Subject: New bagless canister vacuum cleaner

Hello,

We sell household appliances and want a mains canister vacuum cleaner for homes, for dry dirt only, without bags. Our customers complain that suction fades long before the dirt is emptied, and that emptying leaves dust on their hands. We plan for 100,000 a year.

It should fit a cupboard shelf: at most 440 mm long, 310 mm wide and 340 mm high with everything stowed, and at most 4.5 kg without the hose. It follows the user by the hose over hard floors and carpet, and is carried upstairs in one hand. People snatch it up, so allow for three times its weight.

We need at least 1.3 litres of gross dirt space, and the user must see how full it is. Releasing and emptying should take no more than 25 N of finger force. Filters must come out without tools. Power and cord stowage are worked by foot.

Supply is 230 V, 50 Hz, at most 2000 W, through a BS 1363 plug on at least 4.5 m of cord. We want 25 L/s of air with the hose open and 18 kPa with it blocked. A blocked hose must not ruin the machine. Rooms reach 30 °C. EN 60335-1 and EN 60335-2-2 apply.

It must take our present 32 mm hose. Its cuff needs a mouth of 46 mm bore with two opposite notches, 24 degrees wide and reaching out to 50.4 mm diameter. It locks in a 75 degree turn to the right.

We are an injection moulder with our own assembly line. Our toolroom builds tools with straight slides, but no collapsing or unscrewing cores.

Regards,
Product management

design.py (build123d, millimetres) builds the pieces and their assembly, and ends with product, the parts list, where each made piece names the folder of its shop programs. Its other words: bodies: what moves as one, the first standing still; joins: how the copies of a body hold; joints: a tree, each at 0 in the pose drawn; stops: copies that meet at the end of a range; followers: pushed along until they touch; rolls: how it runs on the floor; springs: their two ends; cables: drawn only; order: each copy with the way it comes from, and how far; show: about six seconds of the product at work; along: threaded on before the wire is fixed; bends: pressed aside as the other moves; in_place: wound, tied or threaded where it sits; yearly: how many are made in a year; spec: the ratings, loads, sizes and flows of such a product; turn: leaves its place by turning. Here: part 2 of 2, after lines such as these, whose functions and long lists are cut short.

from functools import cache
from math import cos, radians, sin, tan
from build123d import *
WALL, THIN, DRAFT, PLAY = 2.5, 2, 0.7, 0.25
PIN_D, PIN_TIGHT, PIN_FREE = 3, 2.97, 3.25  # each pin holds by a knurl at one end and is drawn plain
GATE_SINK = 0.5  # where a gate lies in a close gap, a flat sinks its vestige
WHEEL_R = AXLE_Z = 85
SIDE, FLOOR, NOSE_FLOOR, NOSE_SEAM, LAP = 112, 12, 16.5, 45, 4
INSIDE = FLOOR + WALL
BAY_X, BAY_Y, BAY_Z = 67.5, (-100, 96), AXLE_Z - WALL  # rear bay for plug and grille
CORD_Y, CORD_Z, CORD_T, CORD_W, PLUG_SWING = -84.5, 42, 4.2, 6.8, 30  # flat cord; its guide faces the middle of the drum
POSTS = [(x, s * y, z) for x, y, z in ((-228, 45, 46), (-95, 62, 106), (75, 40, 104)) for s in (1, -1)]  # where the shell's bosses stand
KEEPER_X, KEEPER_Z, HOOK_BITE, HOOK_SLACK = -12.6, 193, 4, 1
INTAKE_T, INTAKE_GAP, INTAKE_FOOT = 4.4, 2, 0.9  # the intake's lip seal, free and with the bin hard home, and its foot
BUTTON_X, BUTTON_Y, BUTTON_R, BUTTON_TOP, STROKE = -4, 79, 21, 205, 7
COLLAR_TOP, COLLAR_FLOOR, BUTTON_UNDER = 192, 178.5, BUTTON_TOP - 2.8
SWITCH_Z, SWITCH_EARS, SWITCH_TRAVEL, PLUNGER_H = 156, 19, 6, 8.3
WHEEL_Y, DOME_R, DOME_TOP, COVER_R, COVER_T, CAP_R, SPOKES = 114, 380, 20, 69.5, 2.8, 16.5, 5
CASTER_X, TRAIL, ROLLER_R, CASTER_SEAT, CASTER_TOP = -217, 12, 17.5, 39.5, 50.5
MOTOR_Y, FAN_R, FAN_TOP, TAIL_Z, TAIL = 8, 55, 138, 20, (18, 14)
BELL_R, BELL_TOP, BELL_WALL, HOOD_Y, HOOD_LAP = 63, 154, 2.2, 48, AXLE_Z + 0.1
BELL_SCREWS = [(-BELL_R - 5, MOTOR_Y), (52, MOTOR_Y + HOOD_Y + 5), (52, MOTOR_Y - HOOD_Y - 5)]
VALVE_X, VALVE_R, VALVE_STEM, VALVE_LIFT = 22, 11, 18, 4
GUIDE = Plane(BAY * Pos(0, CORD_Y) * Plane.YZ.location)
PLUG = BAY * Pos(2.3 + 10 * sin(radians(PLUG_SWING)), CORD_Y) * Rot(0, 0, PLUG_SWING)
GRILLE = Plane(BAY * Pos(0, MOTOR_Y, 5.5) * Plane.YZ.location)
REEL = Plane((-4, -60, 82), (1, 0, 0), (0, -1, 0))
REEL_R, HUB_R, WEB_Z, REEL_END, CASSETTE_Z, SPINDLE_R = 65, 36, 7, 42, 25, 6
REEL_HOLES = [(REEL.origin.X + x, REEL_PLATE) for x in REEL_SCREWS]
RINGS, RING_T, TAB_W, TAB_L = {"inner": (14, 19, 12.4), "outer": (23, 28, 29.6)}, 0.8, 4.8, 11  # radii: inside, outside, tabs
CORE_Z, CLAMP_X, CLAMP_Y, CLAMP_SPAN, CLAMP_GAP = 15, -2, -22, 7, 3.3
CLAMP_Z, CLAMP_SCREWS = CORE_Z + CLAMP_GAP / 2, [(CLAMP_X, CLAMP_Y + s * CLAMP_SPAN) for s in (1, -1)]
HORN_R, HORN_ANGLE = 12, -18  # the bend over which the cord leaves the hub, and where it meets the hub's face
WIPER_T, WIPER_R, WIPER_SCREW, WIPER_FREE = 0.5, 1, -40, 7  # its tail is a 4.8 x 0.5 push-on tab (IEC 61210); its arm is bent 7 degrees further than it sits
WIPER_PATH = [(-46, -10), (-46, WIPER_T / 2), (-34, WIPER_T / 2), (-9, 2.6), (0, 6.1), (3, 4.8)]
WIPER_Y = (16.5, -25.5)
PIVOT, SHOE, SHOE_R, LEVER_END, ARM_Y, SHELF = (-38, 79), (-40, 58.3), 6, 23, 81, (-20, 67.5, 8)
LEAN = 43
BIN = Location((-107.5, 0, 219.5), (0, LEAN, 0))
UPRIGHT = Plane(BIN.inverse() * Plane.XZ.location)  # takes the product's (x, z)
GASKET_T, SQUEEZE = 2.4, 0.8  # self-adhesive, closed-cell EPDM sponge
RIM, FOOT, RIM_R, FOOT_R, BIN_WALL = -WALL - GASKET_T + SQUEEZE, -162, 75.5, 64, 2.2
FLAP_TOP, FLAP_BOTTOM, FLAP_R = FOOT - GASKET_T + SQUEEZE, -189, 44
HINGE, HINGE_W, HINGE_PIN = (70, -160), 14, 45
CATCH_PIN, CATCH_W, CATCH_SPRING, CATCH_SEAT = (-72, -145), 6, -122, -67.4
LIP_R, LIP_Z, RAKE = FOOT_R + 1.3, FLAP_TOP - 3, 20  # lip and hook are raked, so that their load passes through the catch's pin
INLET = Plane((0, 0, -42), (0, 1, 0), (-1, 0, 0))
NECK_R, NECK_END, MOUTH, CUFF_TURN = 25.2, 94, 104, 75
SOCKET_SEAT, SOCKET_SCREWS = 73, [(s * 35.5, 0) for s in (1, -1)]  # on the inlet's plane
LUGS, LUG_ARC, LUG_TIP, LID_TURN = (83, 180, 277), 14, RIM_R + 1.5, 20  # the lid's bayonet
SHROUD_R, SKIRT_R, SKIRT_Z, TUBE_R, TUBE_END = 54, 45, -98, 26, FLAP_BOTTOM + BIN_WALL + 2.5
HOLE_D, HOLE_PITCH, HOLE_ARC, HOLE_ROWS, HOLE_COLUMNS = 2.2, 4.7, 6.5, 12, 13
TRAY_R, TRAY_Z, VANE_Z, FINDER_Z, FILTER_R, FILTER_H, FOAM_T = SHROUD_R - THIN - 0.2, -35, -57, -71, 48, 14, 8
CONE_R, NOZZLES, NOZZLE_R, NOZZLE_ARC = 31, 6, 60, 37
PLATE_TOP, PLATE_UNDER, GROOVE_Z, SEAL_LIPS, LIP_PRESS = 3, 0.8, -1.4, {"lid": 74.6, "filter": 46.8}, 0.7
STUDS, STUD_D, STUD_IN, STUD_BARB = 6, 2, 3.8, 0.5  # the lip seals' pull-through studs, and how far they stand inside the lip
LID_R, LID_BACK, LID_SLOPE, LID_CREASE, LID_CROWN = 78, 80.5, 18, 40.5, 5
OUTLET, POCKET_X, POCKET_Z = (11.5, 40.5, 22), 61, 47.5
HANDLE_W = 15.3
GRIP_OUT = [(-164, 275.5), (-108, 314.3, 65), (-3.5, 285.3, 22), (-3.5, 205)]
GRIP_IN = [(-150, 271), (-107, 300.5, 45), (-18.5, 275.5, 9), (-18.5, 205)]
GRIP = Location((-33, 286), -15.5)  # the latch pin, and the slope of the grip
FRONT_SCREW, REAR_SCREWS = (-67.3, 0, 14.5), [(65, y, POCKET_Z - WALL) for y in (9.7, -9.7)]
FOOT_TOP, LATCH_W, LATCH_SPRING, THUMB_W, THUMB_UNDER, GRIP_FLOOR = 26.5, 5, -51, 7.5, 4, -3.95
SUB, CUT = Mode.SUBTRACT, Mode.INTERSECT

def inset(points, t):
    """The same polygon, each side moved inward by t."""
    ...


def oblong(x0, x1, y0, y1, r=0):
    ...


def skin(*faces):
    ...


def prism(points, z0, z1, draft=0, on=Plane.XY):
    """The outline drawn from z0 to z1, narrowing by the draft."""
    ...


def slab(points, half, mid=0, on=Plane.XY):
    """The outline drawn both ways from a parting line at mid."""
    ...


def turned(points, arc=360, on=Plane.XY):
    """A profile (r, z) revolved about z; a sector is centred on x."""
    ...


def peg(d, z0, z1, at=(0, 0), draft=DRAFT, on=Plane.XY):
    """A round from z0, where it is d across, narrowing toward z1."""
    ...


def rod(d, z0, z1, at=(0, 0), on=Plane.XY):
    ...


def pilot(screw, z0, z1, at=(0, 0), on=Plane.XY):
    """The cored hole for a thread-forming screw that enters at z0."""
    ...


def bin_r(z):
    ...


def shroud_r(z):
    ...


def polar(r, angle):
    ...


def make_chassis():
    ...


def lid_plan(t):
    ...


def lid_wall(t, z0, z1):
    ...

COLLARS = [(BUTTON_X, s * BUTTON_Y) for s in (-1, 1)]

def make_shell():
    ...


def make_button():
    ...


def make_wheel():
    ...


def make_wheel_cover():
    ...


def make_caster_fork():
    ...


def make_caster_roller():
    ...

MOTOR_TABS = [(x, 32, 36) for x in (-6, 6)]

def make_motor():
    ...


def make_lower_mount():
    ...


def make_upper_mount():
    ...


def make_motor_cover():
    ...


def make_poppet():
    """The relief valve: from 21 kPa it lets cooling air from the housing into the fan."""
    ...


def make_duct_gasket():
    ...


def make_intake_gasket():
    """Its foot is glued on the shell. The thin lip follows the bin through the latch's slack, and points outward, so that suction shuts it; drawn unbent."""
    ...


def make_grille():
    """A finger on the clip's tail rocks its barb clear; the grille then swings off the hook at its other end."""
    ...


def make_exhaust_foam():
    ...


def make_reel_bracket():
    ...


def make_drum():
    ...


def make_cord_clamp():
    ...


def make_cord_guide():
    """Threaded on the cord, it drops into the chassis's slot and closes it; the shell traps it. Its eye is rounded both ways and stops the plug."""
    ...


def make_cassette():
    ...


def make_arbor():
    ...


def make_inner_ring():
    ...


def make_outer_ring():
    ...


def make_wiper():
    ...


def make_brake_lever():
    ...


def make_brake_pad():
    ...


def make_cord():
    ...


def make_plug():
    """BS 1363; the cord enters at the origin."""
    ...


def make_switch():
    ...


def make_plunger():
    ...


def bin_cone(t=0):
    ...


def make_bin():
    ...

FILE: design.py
def make_socket():
    """Takes the two-lug bayonet cuff of a 32 mm hose, whose spigot seals in the bin's neck.
    Turned to the right, each lug climbs a ramp that draws the cuff's washer onto the mouth, clicks over a detent and meets a stop."""
    bore, lip = NECK_R + 0.1, MOUTH - WALL
    track = [(16, lip + 0.1), (-2, lip - 0.8), (-3.5, lip - 1.3), (-4.7, lip - 0.8), (-17, lip - 0.8), (-17, lip + 0.1)]
    with BuildPart() as p:
        add(turned([(23, MOUTH), (27.2, MOUTH), (28.4, MOUTH - 1.5), (29.4, 86), (31.2, 84), (32.5, 50), (30.2, 50), (29, 83), (bore + 1.2, 86), (bore + 0.1, 87), (bore - 0.06, MOUTH - WALL), (23, MOUTH - WALL)]))
        add(prism(oblong(-1.5, 1.5, 28, 31), 84, MOUTH - 2, 1.5))
        add([peg(11.6, 52, SOCKET_SEAT + WALL, at) for at in SOCKET_SCREWS])  # shoulders, screwed to the bin's bosses
        add([peg(7.8, 50, SOCKET_SEAT, at) for at in SOCKET_SCREWS], mode=SUB)
        add([rod(3.3, SOCKET_SEAT - 1, SOCKET_SEAT + WALL + 1, at) for at in SOCKET_SCREWS], mode=SUB)
        with PolarLocations(0, 2):
            add(turned([(22, MOUTH - WALL), (bore - 0.1, MOUTH - WALL), (bore - 0.1, MOUTH), (22, MOUTH)], 24), mode=SUB)
        with PolarLocations(0, 2):
            add(Rot(0, 0, 23 - CUFF_TURN) * (turned(oblong(23, bore + 0.3, lip - 2, lip + 1), 76) & prism(track, 0, 30, on=Plane.YZ)))
            add([Rot(0, 0, a) * prism(oblong(23.1, bore + 1, -1, 1), lip + 0.1, NECK_END + 1, 1) for a in (15, -CUFF_TURN - 14)])
        add(INLET.location.inverse() * bin_cone(-0.1), mode=SUB)
    return p.part


def make_flap():
    (hx, hz), floor = HINGE, FLAP_BOTTOM + BIN_WALL
    with BuildPart() as p:
        add(turned([(0, FLAP_BOTTOM), (FLAP_R, FLAP_BOTTOM, 6), (LIP_R - 2.6, LIP_Z + 2.6 * tan(radians(RAKE))), (LIP_R, LIP_Z), (LIP_R, FLAP_TOP), (FOOT_R - 4, FLAP_TOP),
                    (FOOT_R - 4.1, FLAP_TOP + 2.8), (FOOT_R - 5.6, FLAP_TOP + 2.8), (FOOT_R - 5.8, FLAP_TOP - 4), (FLAP_R - 1, floor, 4), (0, floor)]))
        add(turned([(TUBE_R, floor), (TUBE_R + 1.5, floor), (TUBE_R + 1.5, floor + 2), (TUBE_R, floor + 2)]))
        knuckle = [(FOOT_R - 5, FLAP_TOP - 4), (hx - 3, FLAP_TOP - 4), (hx + 3.7, FLAP_TOP - 1.4, 3), (hx + 4.2, hz - 1), (hx + 7, hz + 3), (hx + 5.9, hz + 4.5),
                   (hx + 3, hz + 3.7), (hx - 3.7, hz + 3.7, 3), (hx - 3.7, FLAP_TOP), (FOOT_R - 5, FLAP_TOP)]
        add(slab(knuckle, HINGE_W, on=Plane.XZ))
        add(rod(PIN_FREE, -20, 20, HINGE, Plane.XZ), mode=SUB)
    return p.part


def ring(inside, outside, t):
    with BuildPart() as p:
        with BuildSketch():
            Circle(outside)
            if inside:
                Circle(inside, mode=SUB)
        extrude(amount=t)
    return p.part


def make_flap_seal():
    return ring(FOOT_R - 3.9, FOOT_R + 1, GASKET_T)


def make_centre_seal():
    return ring(0, TUBE_R - 0.2, 4)


def lip_seal(r):
    """Its foot is squeezed in a groove of the lid plate, and barbed studs, pulled through the plate, keep it there when the lid is off.
    The thin lip points outward, so that suction shuts it and the lid turns lightly; drawn unbent."""
    tip, neck = RIM - LIP_PRESS, STUD_D / 2
    with BuildPart() as p:
        add(turned([(r - 5.15, PLATE_UNDER), (r - 2.45, PLATE_UNDER), (r - 2.45, GROOVE_Z), (r + 0.2, tip + 0.7), (r - 0.4, tip), (r - 3.9, GROOVE_Z), (r - 5.15, GROOVE_Z)]))
        with PolarLocations(r - STUD_IN, STUDS):
            add(turned([(0, PLATE_UNDER), (neck, PLATE_UNDER), (neck, PLATE_TOP), (neck + STUD_BARB, PLATE_TOP), (neck + STUD_BARB, PLATE_TOP + 0.4),
                        (neck - 0.2, PLATE_TOP + 2), (neck - 0.3, PLATE_TOP + 5), (0, PLATE_TOP + 5)]))
    return p.part


def make_lid_seal():
    return lip_seal(SEAL_LIPS["lid"])


def make_filter_seal():
    return lip_seal(SEAL_LIPS["filter"])


def make_catch():
    (cx, cz), nose = CATCH_PIN, 1.7 - LIP_R
    hook = [(x, LIP_Z - 0.05 + (x + LIP_R) * tan(radians(RAKE))) for x in (nose, nose - 3.4)]
    heel = [(-bin_r(z) - 0.02, z) for z in (-159.5, -157)]  # rests on the bin while the flap is open
    with BuildPart() as p:
        add(slab([(cx - 2, -110), (cx - 5.6, -110, 1), (cx - 5.6, cz), (cx - 2, LIP_Z - 3, 5), (nose - 3.4, LIP_Z - 5.6), (nose, LIP_Z), *hook,
                  (cx + 2, hook[1][1], 1), (cx + 1, -159.5), *heel, (cx + 0.4, -156.5), (cx - 2, cz - 5)], CATCH_W))
        add(slab(oblong(cx - 5.8, cx + 4, cz - 4.4, cz + 4.4, 4), CATCH_W))
        add(peg(3.8, cx - 3, cx - 0.8, (CATCH_SPRING, 0), 5, Plane.YZ))
        add(rod(PIN_FREE, -8, 8, CATCH_PIN), mode=SUB)
    return p.part


BETWEEN_PANELS = Rot(0, 0, 43)
VANE, VANE_END = [(-47, -5), (-70, 31)], -68  # the deflector behind the inlet
RAMP_X = (36, -48)  # on the far side a ramp leads the swirl from the roof down under the deflector
CONE_KEY = Rot(0, 0, 45)


def ramp_z(x):
    return RIM - 1 + (VANE_END - RIM + 1) * (x - RAMP_X[0]) / (RAMP_X[1] - RAMP_X[0])


def perforations(panel):
    """One of four panels of holes, all parallel to its slide; there are none behind the inlet or over the ramp."""
    rows = [SKIRT_Z + 5 + k * HOLE_PITCH for k in range(HOLE_ROWS // 2 - 1 if panel == 2 else HOLE_ROWS)]
    turns = [(k - (HOLE_COLUMNS - 1) / 2) * HOLE_ARC for k in range(HOLE_COLUMNS)]
    holes = [Rot(0, 0, 90 * panel) * Pos(*polar(shroud_r(z), a), z) * Rot(0, 90, 0) for z in rows for a in turns]
    return [at for at in holes if panel != 1 or at.position.Z < ramp_z(at.position.X) - 4]


def shroud_wall():
    under, (top, foot), low = RIM - THIN, RAMP_X, VANE_END - 0.6
    with BuildPart() as vane:
        add(prism([(top, under + 1), (top - 4.6, under + 1), (foot - 1, low + 2.7), (-80, low + 2.7), (-80, low), (foot, low)], 0, -75, 0.5, Plane.XZ))
        add(prism([*VANE, (-70, 80), (50, 80), (50, -5)], low, RIM), mode=CUT)
        add(prism([*VANE, *[(x + 1.7, y + 1.1) for x, y in VANE[::-1]]], VANE_END, under + 1))
        add(turned([(shroud_r(RIM) - 1, RIM), (RIM_R - 3.5, RIM), (FOOT_R - BIN_WALL - 0.4, FOOT), (shroud_r(FOOT) - 1, FOOT)]), mode=CUT)
    with BuildPart() as p:
        add(turned([(SHROUD_R - THIN, RIM), (RIM_R - 2.3, RIM), (RIM_R - 2.3, under), (shroud_r(under - 0.5), under - 0.5), (SKIRT_R, SKIRT_Z), (SKIRT_R + 8, SKIRT_Z - 6),
                    (SKIRT_R + 8, SKIRT_Z - 10), (SKIRT_R + 6.1, SKIRT_Z - 10), (SKIRT_R + 6, SKIRT_Z - 7), (SKIRT_R - 1, SKIRT_Z - THIN), (TUBE_R, SKIRT_Z - THIN),
                    (TUBE_R - 2, TUBE_END), (TUBE_R - 4, TUBE_END), (TUBE_R - THIN, SKIRT_Z), (SKIRT_R - THIN, SKIRT_Z)]).moved(BETWEEN_PANELS))
        add(vane.part)
        add([CONE_KEY * prism(oblong(28, 34, s * 0.9, s * 2.4), SKIRT_Z, SKIRT_Z + 4, DRAFT) for s in (1, -1)])
        add(prism(oblong(RIM_R - 4.6, RIM_R, -1.4, 1.4), under - 1, RIM), mode=SUB)  # key
    return p.part


def make_shroud():
    with BuildPart() as p:
        add(shroud_wall())
        add([at * rod(HOLE_D, -5, 2) for panel in range(4) for at in perforations(panel)], mode=SUB)
    return p.part


def make_cone():
    """Its curved vanes overlap, and make nozzles that blow along the wall in the sense of the outer swirl."""
    seat = TUBE_R - THIN
    vane = turned([(NOZZLE_R, VANE_Z), (NOZZLE_R + 1.8, VANE_Z), (NOZZLE_R + 1.55, TRAY_Z), (NOZZLE_R + 0.25, TRAY_Z)], NOZZLE_ARC)
    with BuildPart() as p:
        add(turned([(0, VANE_Z), (43, VANE_Z), (43, VANE_Z - THIN), (CONE_R + 1.6, VANE_Z - THIN), (seat + 1.4, SKIRT_Z), (seat - 0.15, SKIRT_Z), (seat - 0.4, SKIRT_Z - 8), (14, -143), (0, -143)]))
        add(CONE_KEY * prism(oblong(20, 33, -1, 1), VANE_Z - 1, SKIRT_Z + 0.5, 0.5))
        add(turned([(0, VANE_Z), (CONE_R, VANE_Z), (seat - THIN, SKIRT_Z), (seat - 2.4, SKIRT_Z - 8), (12, -143), (0, -143)]), mode=SUB)
        with PolarLocations(0, NOZZLES):
            add(Pos(CONE_R + 0.1 - NOZZLE_R, 0) * Rot(0, 0, -NOZZLE_ARC / 2) * vane)
    return p.part


def make_filter_tray():
    floor, shelf = TRAY_Z + THIN, RIM - FILTER_H - FOAM_T
    with BuildPart() as p:
        add(turned([(FILTER_R + 1.6, RIM), (TRAY_R, RIM), (shroud_r(TRAY_Z) - THIN - 0.2, TRAY_Z), (18.4, TRAY_Z), (17.8, FINDER_Z), (16, FINDER_Z),
                    (16.4, floor), (shroud_r(floor) - 2 * THIN - 0.2, floor)]))
        add(prism(oblong(TRAY_R - GATE_SINK, TRAY_R + 2, -15, 15), RIM, RIM - 10, -1), mode=SUB)  # gate flat
        with PolarLocations(0, 8):
            add(prism(oblong(20, FILTER_R - 1, -0.7, 0.7), floor, shelf, DRAFT))
            add(prism(oblong(FILTER_R - 2, FILTER_R + 0.9, -0.7, 0.7), floor, RIM - FILTER_H, DRAFT))  # the filter's frame stands on these
    return p.part


def make_foam_pad():
    return ring(0, FILTER_R - 2, FOAM_T)


def make_filter():
    with BuildPart() as p:
        add(turned([(FILTER_R - 4, 0), (FILTER_R - 0.3, 0), (FILTER_R + 1, FILTER_H), (FILTER_R - 4, FILTER_H)]))
        add([prism(oblong(3 - FILTER_R, FILTER_R - 3, -1, 1), FILTER_H - 3, FILTER_H), prism(oblong(-15, 15, FILTER_H - 3, FILTER_H + 12, 3), -1, 1, on=Plane.XZ)])  # pull tab
        pleats = [(x, 2 + 10 * (k % 2)) for k, x in enumerate(range(-45, 46, 3))]
        add(prism(pleats + [(x, z + 1.2) for x, z in pleats[::-1]], -50, 50, on=Plane.XZ) & rod(2 * FILTER_R - 6, 0, FILTER_H))
    return p.part


LID_TOP = Plane(Pos(0, 0, LID_CREASE) * Rot(0, -LID_SLOPE, 0))


@cache
def lid_hull(t):
    """The lid as a solid, t inside its skin."""
    crease = LID_TOP.offset(-0.3 * t)
    with BuildPart() as p:
        add(lid_wall(t, -1 if t > 0 else 0, 90))
        split(bisect_by=crease, keep=Keep.BOTTOM)
        edge = p.faces().filter_by(crease).sort_by(Axis.Z)[-1]
        crown = Pos(crease.z_dir * (LID_CROWN - 0.7 * t)) * scale(edge, 0.865, about=crease.origin, mode=Mode.PRIVATE).face()
        add(skin(edge, crown))
        add(peg(84 - t, LID_CROWN - 1 - t, LID_CROWN + 3 - t, draft=60, on=LID_TOP))
        add(peg(66 + t, LID_CROWN + 4 - t, LID_CROWN + 1.5 - t, draft=60, on=LID_TOP), mode=SUB)
    return p.part


def make_lid():
    pocket = oblong(POCKET_X, 100, -HANDLE_W + 1.5, HANDLE_W - 1.5)
    with BuildPart() as p:
        add(lid_hull(0))
        add(lid_hull(WALL) - prism(inset(pocket, -THIN), POCKET_Z - WALL, 90, -0.5), mode=SUB)
        add(prism(pocket, 90, POCKET_Z, 0.5), mode=SUB)  # for the latch
        add(peg(8, FRONT_SCREW[2], 28, FRONT_SCREW, -1) & lid_hull(WALL / 2))
        for x, y, z in (FRONT_SCREW, *REAR_SCREWS):
            add(peg(3.3, z - 1, z + 12, (x, y), -DRAFT), mode=SUB)
        add(prism(oblong(-OUTLET[2], OUTLET[2], OUTLET[0], OUTLET[1], 3), LID_BACK - 6, LID_BACK, on=Plane.YZ), mode=SUB)
    return p.part

def make_lid_plate():
    """Its spigot is welded all round inside the lid's wall, inboard of the mould windows: a shear joint, drawn as welded."""
    skirt, low, outer, inner = RIM_R + 1.8, RIM - 4.5, SEAL_LIPS["lid"], SEAL_LIPS["filter"]
    with BuildPart() as p:
        add([Solid.extrude(lid_plan(0), (0, 0, -WALL)), lid_wall(WALL + 0.02, 0, PLATE_TOP)])
        add(turned([(0, 0), (skirt + 1.9, 0), (skirt + 1.8, low), (skirt + 0.1, low), (skirt, -WALL), (0, -WALL)]))
        add(turned(oblong(outer - 0.9, 95, 0, PLATE_TOP), 116) & lid_wall(WALL + 1.8, 0, PLATE_TOP), mode=SUB)
        add(turned([(0, -WALL), (outer, -WALL), (outer - 0.5, GROOVE_Z), (outer - 2.6, GROOVE_Z), (outer - 2.6, PLATE_UNDER), (0, PLATE_UNDER)]), mode=SUB)
        # Walls of the seals' grooves; the two long ones keep shroud, tray and filter down
        for r0, r1, z in ((outer - 6.4, outer - 5, RIM + 0.2), (FILTER_R + 0.4, FILTER_R + 2.4, RIM + 0.2), (inner - 2.6, inner - 1.2, GROOVE_Z), (inner - 7, inner - 5, GROOVE_Z)):
            add(turned([(r0, PLATE_UNDER), (r1, PLATE_UNDER), (r1 - 0.05, z), (r0 + 0.05, z)]))
        add(peg(2 * inner - 13, GROOVE_Z, PLATE_TOP), mode=SUB)
        for r in (outer, inner):  # holes for the seals' studs
            with PolarLocations(r - STUD_IN, STUDS):
                add(rod(STUD_D, PLATE_UNDER, PLATE_TOP), mode=SUB)
        for a in LUGS:  # bayonet ledges under their mould windows
            add(Rot(0, 0, a) * turned(oblong(RIM_R + 0.2, skirt + 1, low, RIM - 2.45), LUG_ARC))
            add(Rot(0, 0, a) * turned(oblong(RIM_R + 0.1, skirt, -WALL, 0), LUG_ARC + 2), mode=SUB)
    return p.part


def hoop(path, t, half):
    """All that lies within a handle profile moved in by t, half wide at the grip and narrowing toward the lid."""
    closed = [*path, (path[0][0], path[-1][1])]
    wedge = [(-half + 1.1, 0), (half - 1.1, 0), (half + 0.3, 130), (-half - 0.3, 130)]
    return prism(inset(closed, t), -30, 30, on=UPRIGHT) & prism(wedge, -120, 120, on=Plane.YZ)


ON_GRIP = Plane(UPRIGHT.location * GRIP)

def make_handle():
    with BuildPart() as p:
        add(hoop(GRIP_OUT, 0, HANDLE_W))
        add(hoop(GRIP_IN, 0, 25), mode=SUB)
        fillet([e for e in p.edges(Select.NEW) if abs(e.center().Y) > 10], 3)
        add([lid_hull(0), prism(oblong(-99, 99, -20, 20), -40, 17), prism(oblong(LID_BACK - 4, 99, -20, 20), 0, 66)], mode=SUB)
        sole = prism(oblong(-90, -50, -20, 20), 0, FOOT_TOP)
        add(hoop(GRIP_OUT, -1, HANDLE_W - 2.4) - hoop(GRIP_IN, -THIN, 25) - sole, mode=SUB)
        add(hoop(GRIP_OUT, -1, HANDLE_W - 1.5) - hoop(GRIP_OUT, 1.8, 25), mode=SUB)
        for x, y, _ in REAR_SCREWS:
            add(peg(6.8, POCKET_Z, 73, (x, y), -0.5))
            add(pilot(2.9, POCKET_Z, 73, (x, y)), mode=SUB)
        add(rod(3.3, 12, FOOT_TOP, FRONT_SCREW), mode=SUB)
        add(rod(PIN_TIGHT, -20, 20, on=ON_GRIP), mode=SUB)
        add(peg(4, 4.6, 2.4, (LATCH_SPRING, 0), 31, Plane(ON_GRIP.location * Plane.XZ.location)))
    return p.part


def thumb_window():
    return prism([(-68.8, 0), (-44.4, 0), (-38.6, 9), (-71, 9)], -THUMB_W - 0.5, THUMB_W + 0.5, on=ON_GRIP)


def make_handle_insert():
    with BuildPart() as p:
        add(hoop(GRIP_OUT, -0.4, HANDLE_W - 1.7))
        add(hoop(GRIP_OUT, 1.8, 25), mode=SUB)
        add(prism([(-100, 0), (110, 0), (110, 70), (0, 70), (0, 20.5), (-100, 20.5)], -20, 20, on=Plane.XZ), mode=SUB)
        add(peg(5.8, FOOT_TOP, 70, FRONT_SCREW, -0.5) & hoop(GRIP_OUT, 1, 25))
        add(pilot(2.9, FOOT_TOP, FOOT_TOP + 14, FRONT_SCREW), mode=SUB)
        for s in (1, -1):  # ears for the latch pin
            blade = prism(oblong(-30, 40, s * (LATCH_W + 0.5), s * (LATCH_W + 2.6)), 90, 115, -DRAFT)
            add(prism([(-4.4, -3.6, 2), (2.6, -3.6, 2), (9, 6), (-4.4, 6)], -10, 10, on=ON_GRIP) & blade)
        add(rod(PIN_FREE, -10, 10, on=ON_GRIP), mode=SUB)
        add(thumb_window(), mode=SUB)
    return p.part


def make_latch():
    """Drawn in the product's (x, z). The thumb pad lies sunk in the handle, ahead of the hand. The hook's face is level and behind the pin, so the body's weight draws it in."""
    x, z, tip, grip = KEEPER_X + 0.3, KEEPER_Z - HOOK_SLACK, KEEPER_X - HOOK_BITE, Plane(GRIP)
    back, front = [(-31, 288), (-9.6, 282, 16), (-9.6, 220)], [(-14, 220), (-15.7, 278, 11.6), (-31, 282.2)]
    heel = [(at.X, at.Z) for at in ((BIN * Pos(r, 0, POCKET_Z + 0.05)).position for r in (76, 73.5))]  # rests on the lid, so that the ramp meets the keeper
    with BuildPart() as p:
        add(slab([*back, (x + 4, z + 8), (x + 4, z), (x + 3.4, z - 13), (x + 2.2, z - 13), (tip, z - 1.3), (tip, z - 0.3), (tip + 1, z), (x, z), (x, z + 12), *heel, (x - 1, z + 16), *front], LATCH_W))
        add(slab([(0, -1.4), (0, 5.1), (-46.4, 5.1), (-46.4, -0.7)], LATCH_W, on=grip))
        add(slab([(-42, THUMB_UNDER), (-42, 6.1), (-55, 6, 40), (-68, 3.6, 1), (-68, -1.87), (-65.6, -1.47), (-65.6, 1.9), (-55.5, THUMB_UNDER)], THUMB_W, on=grip))
        add(slab(oblong(-3.8, 4.6, -3.6, 3.8, 3.5), LATCH_W, on=grip))
        for s in (1, -1):  # arm, hook and lever are I-sections
            add([prism(inset([*back, *front], 1.6), s * LATCH_W, s * 1.4, DRAFT), prism([(x - 1, z - 2.4), (x + 2.2, z - 2.4), (x + 2, z - 7.6)], s * LATCH_W, s * 1.4, DRAFT),
                 prism(oblong(-44.6, -4, 0.8, 3.4), s * LATCH_W, s * 1.4, DRAFT, grip)], mode=SUB)
        add(peg(3.6, -THUMB_UNDER - 1, 1.8 - THUMB_UNDER, (LATCH_SPRING, 0), 5, Plane(GRIP * Plane.XZ.location)))
        add(rod(PIN_FREE, -8, 8, on=grip), mode=SUB)
    return p.part


# ---- Springs and standard parts

SPRINGS = {"button": (1.1, 16, 4, 32, BUTTON_UNDER - COLLAR_FLOOR), "brake": (0.6, 6.6, 4, 14.5, ARM_Y - 3.4 - SHELF[1]),
           "catch": (0.5, 5.6, 3, 9.5, CATCH_SEAT - CATCH_PIN[0] + 2), "latch": (0.7, 7.6, 3, 11.4, THUMB_UNDER - GRIP_FLOOR), "valve": (0.8, 12, 7, 38.5, VALVE_STEM)}  # wire, outside, coils, free, fitted


def spring(name):
    wire, outside, _, _, fitted = SPRINGS[name]
    return ring(outside / 2 - wire, outside / 2, fitted)


def screw(d, length):
    head, high = 1.88 * d, 0.83 * d
    return turned([(0, high), (0.34 * head, high), (head / 2, 0.58 * high), (head / 2, 0), (d / 2, 0), (d / 2, 0.8 * d - length), (0.1 * d, -length), (0, -length)])


def pin(length):
    r = PIN_D / 2
    return turned([(0, 0), (r - 0.3, 0), (r, 0.3), (r, length - 0.3), (r - 0.3, length), (0, length)])


if __name__ == "__main__":
    reel, upside_down, along_y = REEL.location, Rot(180, 0, 0), Rot(90, 0, 0)
    wheels = [Pos(0, -WHEEL_Y, AXLE_Z) * Rot(90, 0, 94), Pos(0, WHEEL_Y, AXLE_Z) * Rot(-90, 0, -94)]
    wheel, cover, button, button_spring, wiper = make_wheel(), make_wheel_cover(), make_button(), spring("button"), make_wiper()
    body_screw, handle_screw, clamp_screw, wiper_screw = screw(3.5, 13), screw(2.9, 22), screw(2.9, 9.5), screw(2.2, 6.5)
    short_pin, washer, motor = pin(20), ring(2.15, 6, 1), Pos(0, MOTOR_Y)
    pivots = [Pos(CASTER_X, 0, CASTER_TOP + 0.3), reel * Pos(0, 0, REEL_END + 0.3), reel * Pos(*PIVOT, LEVER_END + 0.3), motor * Pos(VALVE_X, 0, BELL_TOP + VALVE_STEM)]
    assembly = Compound(children=[
        Location() * make_chassis(),  # Chassis-1
        Location() * make_shell(),  # Upper shell-1
        *[Pos(x, y, z - WALL) * upside_down * body_screw for x, y, z in POSTS],  # Shell screw
        *[place * wheel for place in wheels],  # Wheel
        *[place * cover for place in wheels],  # Wheel cover
        Pos(CASTER_X, 0) * make_caster_fork(),  # Caster fork-1
        Pos(CASTER_X + TRAIL, 0, ROLLER_R) * along_y * make_caster_roller(),  # Caster roller-1
        Pos(CASTER_X + TRAIL, 10, ROLLER_R) * along_y * short_pin,  # Pin-1
        *[place * washer for place in pivots],  # Washer
        *[place * Pos(0, 0, 1) * body_screw for place in pivots],  # Pivot screw
        *[Pos(*at) * button for at in COLLARS],  # Button
        *[Pos(*at, COLLAR_FLOOR) * button_spring for at in COLLARS],  # Button spring
        Pos(*COLLARS[1], SWITCH_Z) * make_switch(),  # Switch-1
        Pos(*COLLARS[1], SWITCH_Z) * make_plunger(),  # Switch plunger-1
        *[Pos(BUTTON_X + s * SWITCH_EARS, BUTTON_Y, SWITCH_Z - 2) * upside_down * body_screw for s in (1, -1)],  # Switch screw
        motor * make_lower_mount(),  # Lower mount-1
        motor * make_motor(),  # Motor-1
        motor * make_upper_mount(),  # Upper mount-1
        motor * make_motor_cover(),  # Motor cover-1
        motor * Pos(VALVE_X, 0) * make_poppet(),  # Relief poppet-1
        motor * Pos(VALVE_X, 0, BELL_TOP) * spring("valve"),  # Valve spring-1
        *[Pos(x, y, FLOOR) * upside_down * body_screw for x, y in BELL_SCREWS],  # Cover screw
        Pos(0, 0, BELL_TOP) * make_duct_gasket(),  # Duct gasket-1
        BIN * Pos(LID_BACK + INTAKE_GAP, 0) * Rot(0, -1.5, 0) * Plane.YZ.offset(-INTAKE_T).location * make_intake_gasket(),  # Intake gasket-1
        GRILLE.location * make_grille(),  # Grille-1
        GRILLE.location * make_exhaust_foam(),  # Exhaust foam-1
        reel * make_reel_bracket(),  # Reel bracket-1
        *[Pos(*at, FLOOR) * upside_down * body_screw for at in REEL_HOLES],  # Bracket screw
        reel * make_drum(),  # Drum-1
        reel * make_cassette(),  # Spring case-1
        reel * make_arbor(),  # Spring arbor-1
        reel * Pos(0, 0, WEB_Z - RING_T) * make_inner_ring(),  # Inner slip ring-1
        reel * Pos(0, 0, WEB_Z - RING_T) * make_outer_ring(),  # Outer slip ring-1
        *[reel * Pos(0, y) * wiper for y in WIPER_Y],  # Wiper
        *[reel * Pos(WIPER_SCREW, y, WIPER_T) * wiper_screw for y in WIPER_Y],  # Wiper screw
        reel * make_brake_lever(),  # Brake lever-1
        reel * Pos(*SHOE, 2.7) * make_brake_pad(),  # Brake pad-1
        reel * Pos(*SHELF) * Rot(-90, 0, 0) * spring("brake"),  # Brake spring-1
        reel * make_cord(),  # Cord-1
        reel * Pos(CLAMP_X, CLAMP_Y, CLAMP_Z) * make_cord_clamp(),  # Cord clamp-1
        *[reel * Pos(*at, CLAMP_Z + WALL) * clamp_screw for at in CLAMP_SCREWS],  # Clamp screw
        GUIDE.location * make_cord_guide(),  # Cord guide-1
        PLUG * make_plug(),  # Plug-1
        BIN * make_bin(),  # Bin-1
        BIN * INLET.location * make_socket(),  # Hose socket-1
        *[BIN * INLET.location * Pos(*at, SOCKET_SEAT + WALL) * clamp_screw for at in SOCKET_SCREWS],  # Socket screw
        BIN * make_flap(),  # Flap-1
        BIN * Pos(0, 0, FLAP_TOP) * make_flap_seal(),  # Flap seal-1
        BIN * Pos(0, 0, FLAP_BOTTOM + BIN_WALL) * make_centre_seal(),  # Centre seal-1
        BIN * along_y * make_catch(),  # Flap catch-1
        BIN * Pos(CATCH_PIN[0] - 2, 0, CATCH_SPRING) * Rot(0, 90, 0) * spring("catch"),  # Catch spring-1
        BIN * Pos(CATCH_PIN[0], 10, CATCH_PIN[1]) * along_y * short_pin,  # Pin-2
        BIN * Pos(HINGE[0], HINGE_PIN / 2, HINGE[1]) * along_y * pin(HINGE_PIN),  # Hinge pin-1
        BIN * make_shroud(),  # Shroud-1
        BIN * make_cone(),  # Cone-1
        BIN * make_filter_tray(),  # Filter tray-1
        BIN * Pos(0, 0, RIM - FILTER_H - FOAM_T) * make_foam_pad(),  # Foam pad-1
        BIN * Pos(0, 0, RIM - FILTER_H) * make_filter(),  # Pleated filter-1
        BIN * make_lid_seal(),  # Lid seal-1
        BIN * make_filter_seal(),  # Filter seal-1
        BIN * make_lid_plate(),  # Lid plate-1
        BIN * make_lid(),  # Lid-1
        BIN * make_handle(),  # Handle-1
        BIN * make_handle_insert(),  # Handle insert-1
        *[BIN * Pos(*at) * upside_down * handle_screw for at in (FRONT_SCREW, *REAR_SCREWS)],  # Handle screw
        along_y * make_latch(),  # Latch-1
        along_y * GRIP * Pos(LATCH_SPRING, GRIP_FLOOR) * Rot(-90, 0, 0) * spring("latch"),  # Latch spring-1
        along_y * GRIP * Pos(0, 0, HANDLE_W + 0.3) * upside_down * (pin(30) + peg(5.2, 0.3, -0.6, draft=40)),  # Latch pin-1
    ])

BLACK, RED, SMOKE, GREY = "#1d1d1c plastic", "#d9262e plastic", "#2e2a36 clear plastic", "#4a4a48 plastic"
MADE = {
    "Chassis": ("PP V0", BLACK), "Grille": ("PP", BLACK),  # the motor's hot exhaust washes both
    "Upper shell": ("ABS V0", BLACK), "Wheel": ("PP", RED), "Wheel cover": ("ABS", BLACK), "Button": ("ABS", RED),
    "Caster fork": ("acetal (POM)", BLACK), "Caster roller": ("PP", BLACK), "Motor cover": ("PP V0", BLACK),
    "Lower mount": ("rubber EPDM", "black rubber"), "Upper mount": ("rubber EPDM", "black rubber"),
    "Relief poppet": ("acetal (POM)", "white plastic"), "Cord guide": ("acetal (POM)", BLACK),
    "Exhaust foam": ("foam", "dark grey foam"), "Foam pad": ("foam", "dark grey foam"),  # open-cell PU
    "Reel bracket": ("PBT-GF30 V0", GREY), "Drum": ("PP V0", "light grey plastic"), "Brake lever": ("acetal (POM)", "white plastic"), "Brake pad": ("rubber NBR", "black rubber"),
    "Inner slip ring": ("brass C260", "brass"), "Outer slip ring": ("brass C260", "brass"), "Wiper": ("phosphor bronze", "bronze"), "Cord clamp": ("PA6-GF30", BLACK),
    "Bin": ("PC", SMOKE), "Flap": ("PC", SMOKE), "Hose socket": ("ABS", RED), "Flap catch": ("acetal (POM)", GREY),
    **{name: ("foam", "black rubber") for name in ("Flap seal", "Centre seal", "Duct gasket")},  # closed-cell EPDM sponge
    "Lid seal": ("rubber EPDM", "black rubber"), "Filter seal": ("rubber EPDM", "black rubber"), "Intake gasket": ("rubber EPDM", "black rubber"),
    "Shroud": ("PP", RED), "Cone": ("PP", RED), "Filter tray": ("PP", RED), "Lid plate": ("ABS", BLACK), "Lid": ("ABS", RED),
    "Handle": ("ABS", RED), "Handle insert": ("ABS", BLACK), "Latch": ("PA6-GF30", BLACK),
    **{f"{name.title()} spring": ("spring steel", "steel") for name in SPRINGS}}
SWITCH, POWER_SPRING = "push-on push-off switch 250 V 12 A, latches at 4 mm of 6 mm travel", "cased spiral power spring 68 x 17, strip 15 x 0.25, 23 turns, 0.28 N m"
pieces = {name: {"folder": name.lower().replace(" ", "_"), "material": material, "finish": finish} for name, (material, finish) in MADE.items()}
pieces["Wiper"]["flexible"] = True
pieces |= {
    **{f"{name} screw": {"bought": "TAPPING 3.5x13"} for name in ("Shell", "Pivot", "Switch", "Cover", "Bracket")},
    "Handle screw": {"bought": "TAPPING 2.9x22"}, "Clamp screw": {"bought": "TAPPING 2.9x9.5"}, "Socket screw": {"bought": "TAPPING 2.9x9.5"}, "Wiper screw": {"bought": "TAPPING 2.2x6.5"},
    **{name: {"bought": f"knurled pin {PIN_D} x {length}", "material": "steel", "finish": "blackened steel"} for name, length in (("Pin", 20), ("Hinge pin", HINGE_PIN), ("Latch pin", "30 with head"))},
    "Washer": {"bought": "large washer ISO 7093, 4.3 x 12 x 1", "material": "steel", "finish": "zinc steel"},
    "Motor": {"bought": "through-flow vacuum motor with fan 230 V 850 W, with thermal cut-out and X2 capacitor", "material": "steel", "finish": "zinc steel", "grams": 1300},
    "Switch": {"bought": SWITCH, "material": "PA6", "finish": BLACK, "grams": 9}, "Switch plunger": {"bought": SWITCH, "material": "PA6", "finish": "white plastic", "grams": 1},
    "Spring case": {"bought": POWER_SPRING, "material": "steel", "finish": "zinc steel", "grams": 190}, "Spring arbor": {"bought": POWER_SPRING, "material": "acetal (POM)", "finish": "white plastic", "grams": 3},
    "Cord": {"bought": "flat mains cord H05VVH2-F 2 x 1.0 mm2, 5 m", "material": "PVC", "finish": "black rubber", "grams": 250},
    "Plug": {"bought": "mains plug BS 1363 with 13 A fuse, moulded on the cord", "material": "PVC", "finish": BLACK, "grams": 45},
    "Pleated filter": {"bought": "pleated air filter 98 x 14 in a frame with a pull tab", "material": "polyester felt", "finish": "white paper", "grams": 25}}

UP, DOWN, NEAR, AWAY, BACK = (0, 0, 1), (0, 0, -1), (0, -1, 0), (0, 1, 0), (1, 0, 0)
OVER, UNDER, FRONT = (sin(radians(LEAN)), 0, cos(radians(LEAN))), (-sin(radians(LEAN)), 0, -cos(radians(LEAN))), (-cos(radians(LEAN)), 0, sin(radians(LEAN)))
BRAKE_OFF, LATCH_OFF, CATCH_OFF, FLAP_OPEN, LIFT = 8, 3.3, 7, 100, 190
LIVE, NEUTRAL, CORD_D = "brown plastic", "blue plastic", 6


def in_bin(x, z, y=0):
    return tuple((BIN * Pos(x, y, z)).position)


def in_reel(*at):
    return tuple(REEL.from_local_coords(at))


def in_grip(x, y):
    at = (GRIP * Pos(x, y)).position
    return at.X, 0, at.Y


def copies(name, *numbers):
    return [f"{name}-{n}" for n in numbers]


def put(what, way=None, travel=40):
    return {"put": [what] if isinstance(what, str) else what, **({"from": way, "travel": travel} if way else {})}


def hinge(name, on, at, axis=AWAY, **more):
    return {"name": name, "type": "hinge", "on": on, "moves": name, "at": at, "axis": axis, **more}


def slide(name, at, axis, stroke, **more):
    return {"name": name, "type": "slide", "on": "frame", "moves": name, "at": at, "axis": axis, "range": [0, stroke], **more}


def lead(finish, *points, on="frame", d=2.4):
    return {"d": d, "finish": finish, "through": [[on, at, way] for at, way in points]}


BUTTONS = ("rewind button", "power button")
CORE_END = in_reel(CLAMP_X - 6, CLAMP_Y, CORE_Z)
WIPER_TABS = [in_reel(WIPER_PATH[0][0], y, WIPER_PATH[0][1]) for y in WIPER_Y]
SWITCH_TABS = [(BUTTON_X + x, BUTTON_Y, SWITCH_Z - 24) for x in (-8, 8)]

TO_MOTOR = [[((x / 5, MOTOR_Y + BELL_R + 6, INSIDE + 1.3), NEAR), ((x / 5, MOTOR_Y + 50, INSIDE + 1.3), NEAR), ((x, MOTOR_Y + y, z), UP)] for x, y, z in MOTOR_TABS]

product = {
    "name": "Bagless cyclonic canister vacuum cleaner",
    "yearly": 100000,
    "pieces": pieces,
    "bodies": {
        "frame": ["Chassis-1"], "near wheel": ["Wheel-1", "Wheel cover-1"], "far wheel": ["Wheel-2", "Wheel cover-2"],
        "caster": ["Caster fork-1", "Pin-1", "Washer-1", "Pivot screw-1"], "roller": ["Caster roller-1"],
        "rewind button": ["Button-1"], "power button": ["Button-2"], "switch": ["Switch plunger-1"],
        "drum": ["Drum-1", "Spring case-1", "Inner slip ring-1", "Outer slip ring-1", "Cord-1", "Cord clamp-1", *copies("Clamp screw", 1, 2)],
        "brake": ["Brake lever-1", "Brake pad-1"], "relief valve": ["Relief poppet-1", "Washer-4", "Pivot screw-4"],
        "bin": ["Bin-1", "Hose socket-1", *copies("Socket screw", 1, 2), "Pin-2", "Hinge pin-1", "Shroud-1", "Cone-1", "Filter tray-1", "Foam pad-1", "Pleated filter-1", "Catch spring-1"],
        "lid": ["Lid-1", "Lid plate-1", "Lid seal-1", "Filter seal-1", "Handle-1", "Handle insert-1", "Latch pin-1", "Latch spring-1", *copies("Handle screw", 1, 2, 3)],
        "flap": ["Flap-1", "Flap seal-1", "Centre seal-1"], "catch": ["Flap catch-1"], "latch": ["Latch-1"]},
    "joins": [
        ["Wheel cover-1", "Wheel-1", "snap"], ["Wheel cover-2", "Wheel-2", "snap"], ["Grille-1", "Chassis-1", "snap"],
        *[[f"Wheel-{n}", "Chassis-1", "snap"] for n in (1, 2)], *[[f"Button-{n}", "Upper shell-1", "snap"] for n in (1, 2)],
        ["Pin-1", "Caster fork-1", "press"], ["Pin-2", "Bin-1", "press"], ["Hinge pin-1", "Bin-1", "press"], ["Latch pin-1", "Handle-1", "press"],
        ["Inner slip ring-1", "Drum-1", "snap"], ["Outer slip ring-1", "Drum-1", "snap"], ["Cord-1", "Drum-1", "linked"], ["Brake pad-1", "Brake lever-1", "press"],
        ["Flap seal-1", "Flap-1", "glue"], ["Centre seal-1", "Flap-1", "glue"], ["Lid seal-1", "Lid plate-1", "snap"], ["Filter seal-1", "Lid plate-1", "snap"],
        ["Duct gasket-1", "Upper shell-1", "glue"], ["Intake gasket-1", "Upper shell-1", "glue"], ["Hose socket-1", "Bin-1", "glue"], ["Lid plate-1", "Lid-1", "weld"]],

    "joints": [
        hinge("near wheel", "frame", (0, -SIDE, AXLE_Z)), hinge("far wheel", "frame", (0, SIDE, AXLE_Z)),
        hinge("caster", "frame", (CASTER_X, 0, CASTER_SEAT), UP), hinge("roller", "caster", (CASTER_X + TRAIL, 0, ROLLER_R)),
        *[slide(name, (*at, COLLAR_TOP), DOWN, STROKE) for name, at in zip(BUTTONS, COLLARS)],
        slide("switch", (*COLLARS[1], SWITCH_Z), DOWN, SWITCH_TRAVEL),
        slide("relief valve", (VALVE_X, MOTOR_Y, BELL_TOP), DOWN, VALVE_LIFT, holds_by="load"),
        hinge("brake", "frame", in_reel(*PIVOT, 10), range=[0, BRAKE_OFF]),
        # The drum has 17 turns from plug home to the cord's end. Only rewinding needs the button: a pull on the cord drags the pad off
        hinge("drum", "frame", in_reel(0, 0, CORE_Z), NEAR, after={"rewind button": STROKE}, holds_by=["Brake pad-1", "Drum-1"]),
        # The latch holds the bin at 0, and the hand only once it is lifted
        slide("bin", in_bin(0, -80), UP, LIFT, comes_out=True, holds_by="hand", after={"latch": LATCH_OFF}),
        # The lid is the filters' cap. The lip seals keep its bayonet shut; at the end of the turn it is free and is lifted away by hand, which is no joint here
        hinge("lid", "bin", in_bin(0, 0), OVER, range=[0, LID_TURN], after={"latch": LATCH_OFF, "bin": LIFT}, holds_by=["Lid seal-1", "Bin-1"]),
        hinge("latch", "lid", in_grip(0, 0), NEAR, range=[0, LATCH_OFF]),
        hinge("catch", "bin", in_bin(*CATCH_PIN), range=[0, CATCH_OFF]),
        # The catch holds the flap only when shut; freed, it falls open, and a hand pushes it home until the catch clicks
        hinge("flap", "bin", in_bin(*HINGE), NEAR, range=[0, FLAP_OPEN], after={"latch": LATCH_OFF, "bin": LIFT, "catch": CATCH_OFF}, holds_by=["Flap catch-1", "Flap-1"])],
    "stops": [
        *[{"joint": name, "at": at, "between": [f"Button-{n + 1}", "Upper shell-1"]} for n, name in enumerate(BUTTONS) for at in (0, STROKE)],
        {"joint": "relief valve", "at": 0, "between": ["Relief poppet-1", "Motor cover-1"]}, {"joint": "relief valve", "at": VALVE_LIFT, "between": ["Washer-4", "Motor cover-1"]},
        {"joint": "bin", "at": 0, "between": ["Bin-1", "Upper shell-1"]}, {"joint": "lid", "at": 0, "between": ["Lid plate-1", "Bin-1"]},
        {"joint": "latch", "at": 0, "between": ["Latch-1", "Lid-1"]}, {"joint": "latch", "at": LATCH_OFF, "between": ["Latch-1", "Handle-1"]},
        *[{"joint": "catch", "at": at, "between": ["Flap catch-1", "Bin-1"]} for at in (0, CATCH_OFF)], {"joint": "flap", "at": FLAP_OPEN, "between": ["Flap-1", "Bin-1"]}],
    "followers": [{"joint": "switch", "between": ["Switch plunger-1", "Button-2"], "toward": -1}, {"joint": "brake", "between": ["Brake lever-1", "Button-1"], "toward": -1}],
    "bends": [["Intake gasket-1", "Lid-1"]],
    "rolls": {"along": [-1, 0, 0], "wheels": [["near wheel", "Wheel-1"], ["far wheel", "Wheel-2"], ["roller", "Caster roller-1"]]},
    "springs": [
        *[{"copy": f"Button spring-{n + 1}", "from": ["frame", (*at, COLLAR_FLOOR)], "to": [BUTTONS[n], (*at, COLLAR_FLOOR + SPRINGS["button"][4])]} for n, at in enumerate(COLLARS)],
        {"copy": "Brake spring-1", "from": ["frame", in_reel(*SHELF)], "to": ["brake", in_reel(SHELF[0], ARM_Y - 3.4, SHELF[2])]},
        {"copy": "Catch spring-1", "from": ["bin", in_bin(CATCH_SEAT, CATCH_SPRING)], "to": ["catch", in_bin(CATCH_PIN[0] - 2, CATCH_SPRING)]},
        {"copy": "Latch spring-1", "from": ["lid", in_grip(LATCH_SPRING, GRIP_FLOOR)], "to": ["latch", in_grip(LATCH_SPRING, THUMB_UNDER)]},
        {"copy": "Valve spring-1", "from": ["frame", (VALVE_X, MOTOR_Y, BELL_TOP)], "to": ["relief valve", (VALVE_X, MOTOR_Y, BELL_TOP + VALVE_STEM)]}],
    "cables": [  # the plug hangs on the first; the second runs under the cord clamp, which squeezes its flat side to CLAMP_GAP
        lead("black rubber", (tuple(PLUG.position), (-1, -0.3, 0)), ((BAY_X - 5, CORD_Y, CORD_Z), (-1, 0, -0.1)), ((40, CORD_Y, 35), (-1, 0, -0.3)), (in_reel(12, -53, 24.5), (-1, 0, -0.2)), d=CORD_D),
        lead("black rubber", (in_reel(*polar(HUB_R + CORD_T / 2, HORN_ANGLE), CORE_Z), (-0.3, 0, -1)), (in_reel(22, CLAMP_Y, CORE_Z), (-1, 0, 0)), (CORE_END, (-1, 0, 0)), on="drum", d=CORD_D),
        lead(LIVE, (CORE_END, (-1, 0, 1)), (in_reel(*polar(RINGS["inner"][2], 210), CORE_Z), UP), on="drum"),
        lead(NEUTRAL, (CORE_END, (-1, 0, 0)), (in_reel(*polar(RINGS["outer"][2], 210), CORE_Z), (-1, 0, 0.6)), on="drum"),
        lead(LIVE, (WIPER_TABS[0], AWAY), ((-62, -24, 104), (-0.4, 1, 0)), ((-69, 14, 110), AWAY), ((-48, 64, 116), (0.7, 0.7, 0)), (SWITCH_TABS[0], UP)),
        lead(LIVE, (SWITCH_TABS[1], DOWN), ((3, 82, 40), DOWN), *TO_MOTOR[1]),
        lead(NEUTRAL, (WIPER_TABS[1], AWAY), ((-63, -25, 50), (-0.4, 1, 0)), ((-71, 14, 44), AWAY), ((-48, 66, 30), (0.7, 0.7, 0)), ((-14, 84, 20), BACK), *TO_MOTOR[0])],
    "order": [
        put("Chassis-1"),
        {"group": "caster", "steps": [put("Caster fork-1"), put("Caster roller-1", DOWN), put("Pin-1", NEAR)]},
        put("@caster", DOWN, 50), put("Washer-1", UP), put("Pivot screw-1", UP),
        {"group": "cover", "steps": [put("Motor cover-1"), put("Relief poppet-1", DOWN, 170), put("Valve spring-1", UP), put("Washer-4", UP), put("Pivot screw-4", UP)]},
        # The motor goes in with its two leads on, which lie in the cover's notch
        put("Lower mount-1", UP, 110), put("Motor-1", UP, 110), put("Upper mount-1", UP), put("@cover", UP, 140),
        put(copies("Cover screw", 1, 2, 3), DOWN),
        {"group": "drum", "steps": [put("Drum-1"), put(["Inner slip ring-1", "Outer slip ring-1"], AWAY), {"put": ["Cord-1"], "in_place": "wound"},
                                    put("Cord clamp-1", NEAR), put(copies("Clamp screw", 1, 2), NEAR)]},
        {"group": "brake", "steps": [put("Brake lever-1"), put("Brake pad-1", NEAR)]},
        {"group": "reel", "steps": [
            put("Reel bracket-1"), put(copies("Wiper", 1, 2), NEAR), put(copies("Wiper screw", 1, 2), NEAR), put("@drum", NEAR, 50),
            put(["Spring case-1", "Spring arbor-1"], NEAR), put("@brake", NEAR), put(copies("Washer", 2, 3), NEAR), put(copies("Pivot screw", 2, 3), NEAR), put("Brake spring-1", NEAR)]},
        # The reel comes wound, with four turns of preload, so that the cord ends before the spring does, and with guide and plug on its cord; the plug is let home after the grille is on
        put("@reel", UP, 160), put("Cord guide-1", tuple(GUIDE.y_dir), 70), put(copies("Bracket screw", 1, 2), DOWN),
        {"group": "shell", "steps": [put("Upper shell-1"), put(["Switch-1", "Switch plunger-1"], DOWN, 130), put(copies("Switch screw", 1, 2), DOWN, 130), put("Intake gasket-1", FRONT), put("Duct gasket-1", DOWN, 130)]},
        # Before the shell closes, the leads go on the wipers and the switch
        put("@shell", UP, 150), put(copies("Shell screw", 1, 2, 3, 4, 5, 6), DOWN, 120),
        put(copies("Button spring", 1, 2), UP), put(copies("Button", 1, 2), UP, 60),
        {"group": "grille", "steps": [put("Grille-1"), put("Exhaust foam-1", (-1, 0, 0))]}, put("@grille", BACK), put("Plug-1", BACK),
        put("Wheel-1", NEAR), put("Wheel-2", AWAY), put("Wheel cover-1", NEAR), put("Wheel cover-2", AWAY),
        {"group": "handle", "steps": [put("Handle-1"), put("Latch spring-1", tuple(Vector(in_grip(0, 1)) - Vector(in_grip(0, 0)))), put("Latch-1", OVER, 120), put("Handle insert-1", OVER, 120), put("Latch pin-1", NEAR)]},
        {"group": "plate", "steps": [put("Lid plate-1"), put(["Lid seal-1", "Filter seal-1"], UNDER)]},
        {"group": "lid", "steps": [put("Lid-1"), put("@handle", OVER, 60), put(copies("Handle screw", 1, 2, 3), UNDER, 90), put("@plate", UNDER)]},
        {"group": "flap", "steps": [put("Flap-1"), put(["Flap seal-1", "Centre seal-1"], OVER)]},
        {"group": "bin", "steps": [
            put("Bin-1"), put("Hose socket-1", FRONT, 60), put(copies("Socket screw", 1, 2), FRONT), put("@flap", UNDER), put("Hinge pin-1", NEAR, 80), put("Catch spring-1", FRONT),
            put("Flap catch-1", (-cos(radians(LEAN - RAKE)), 0, sin(radians(LEAN - RAKE)))), put("Pin-2", NEAR, 80),
            put("Shroud-1", OVER, 200), put("Cone-1", OVER, 150), put("Filter tray-1", OVER, 70), put("Foam pad-1", OVER), put("Pleated filter-1", OVER),
            {**put("@lid", OVER), "turn": {"at": in_bin(0, 0), "axis": OVER, "angle": LID_TURN}}]},
        put("@bin", UP, 220)],  # the latch rocks back on its ramp and clicks in
    "show": [
        {"move": {"power button": STROKE}, "seconds": 0.4}, {"move": {"power button": 0}, "seconds": 0.3}, {"move": {"roll": 200}, "seconds": 1.4},
        {"move": {"rewind button": STROKE}, "seconds": 0.3}, {"move": {"drum": -720}, "seconds": 0.6}, {"move": {"rewind button": 0}, "seconds": 0.2},
        {"move": {"latch": LATCH_OFF}, "seconds": 0.3}, {"move": {"bin": LIFT}, "seconds": 1.2}, {"move": {"catch": CATCH_OFF}, "seconds": 0.3}, {"move": {"flap": FLAP_OPEN}, "seconds": 1}],
    "spec": {"volts": 230, "watts": 850, "size": [395, 275, 310], "grams": 3900,
             "flows": [{"of": "air", "in": in_bin(5 - RIM_R, INLET.origin.Z), "out": (BELL_R - 5, MOTOR_Y, CORD_Z)}]},  # from the inlet to the hood behind the grille
}
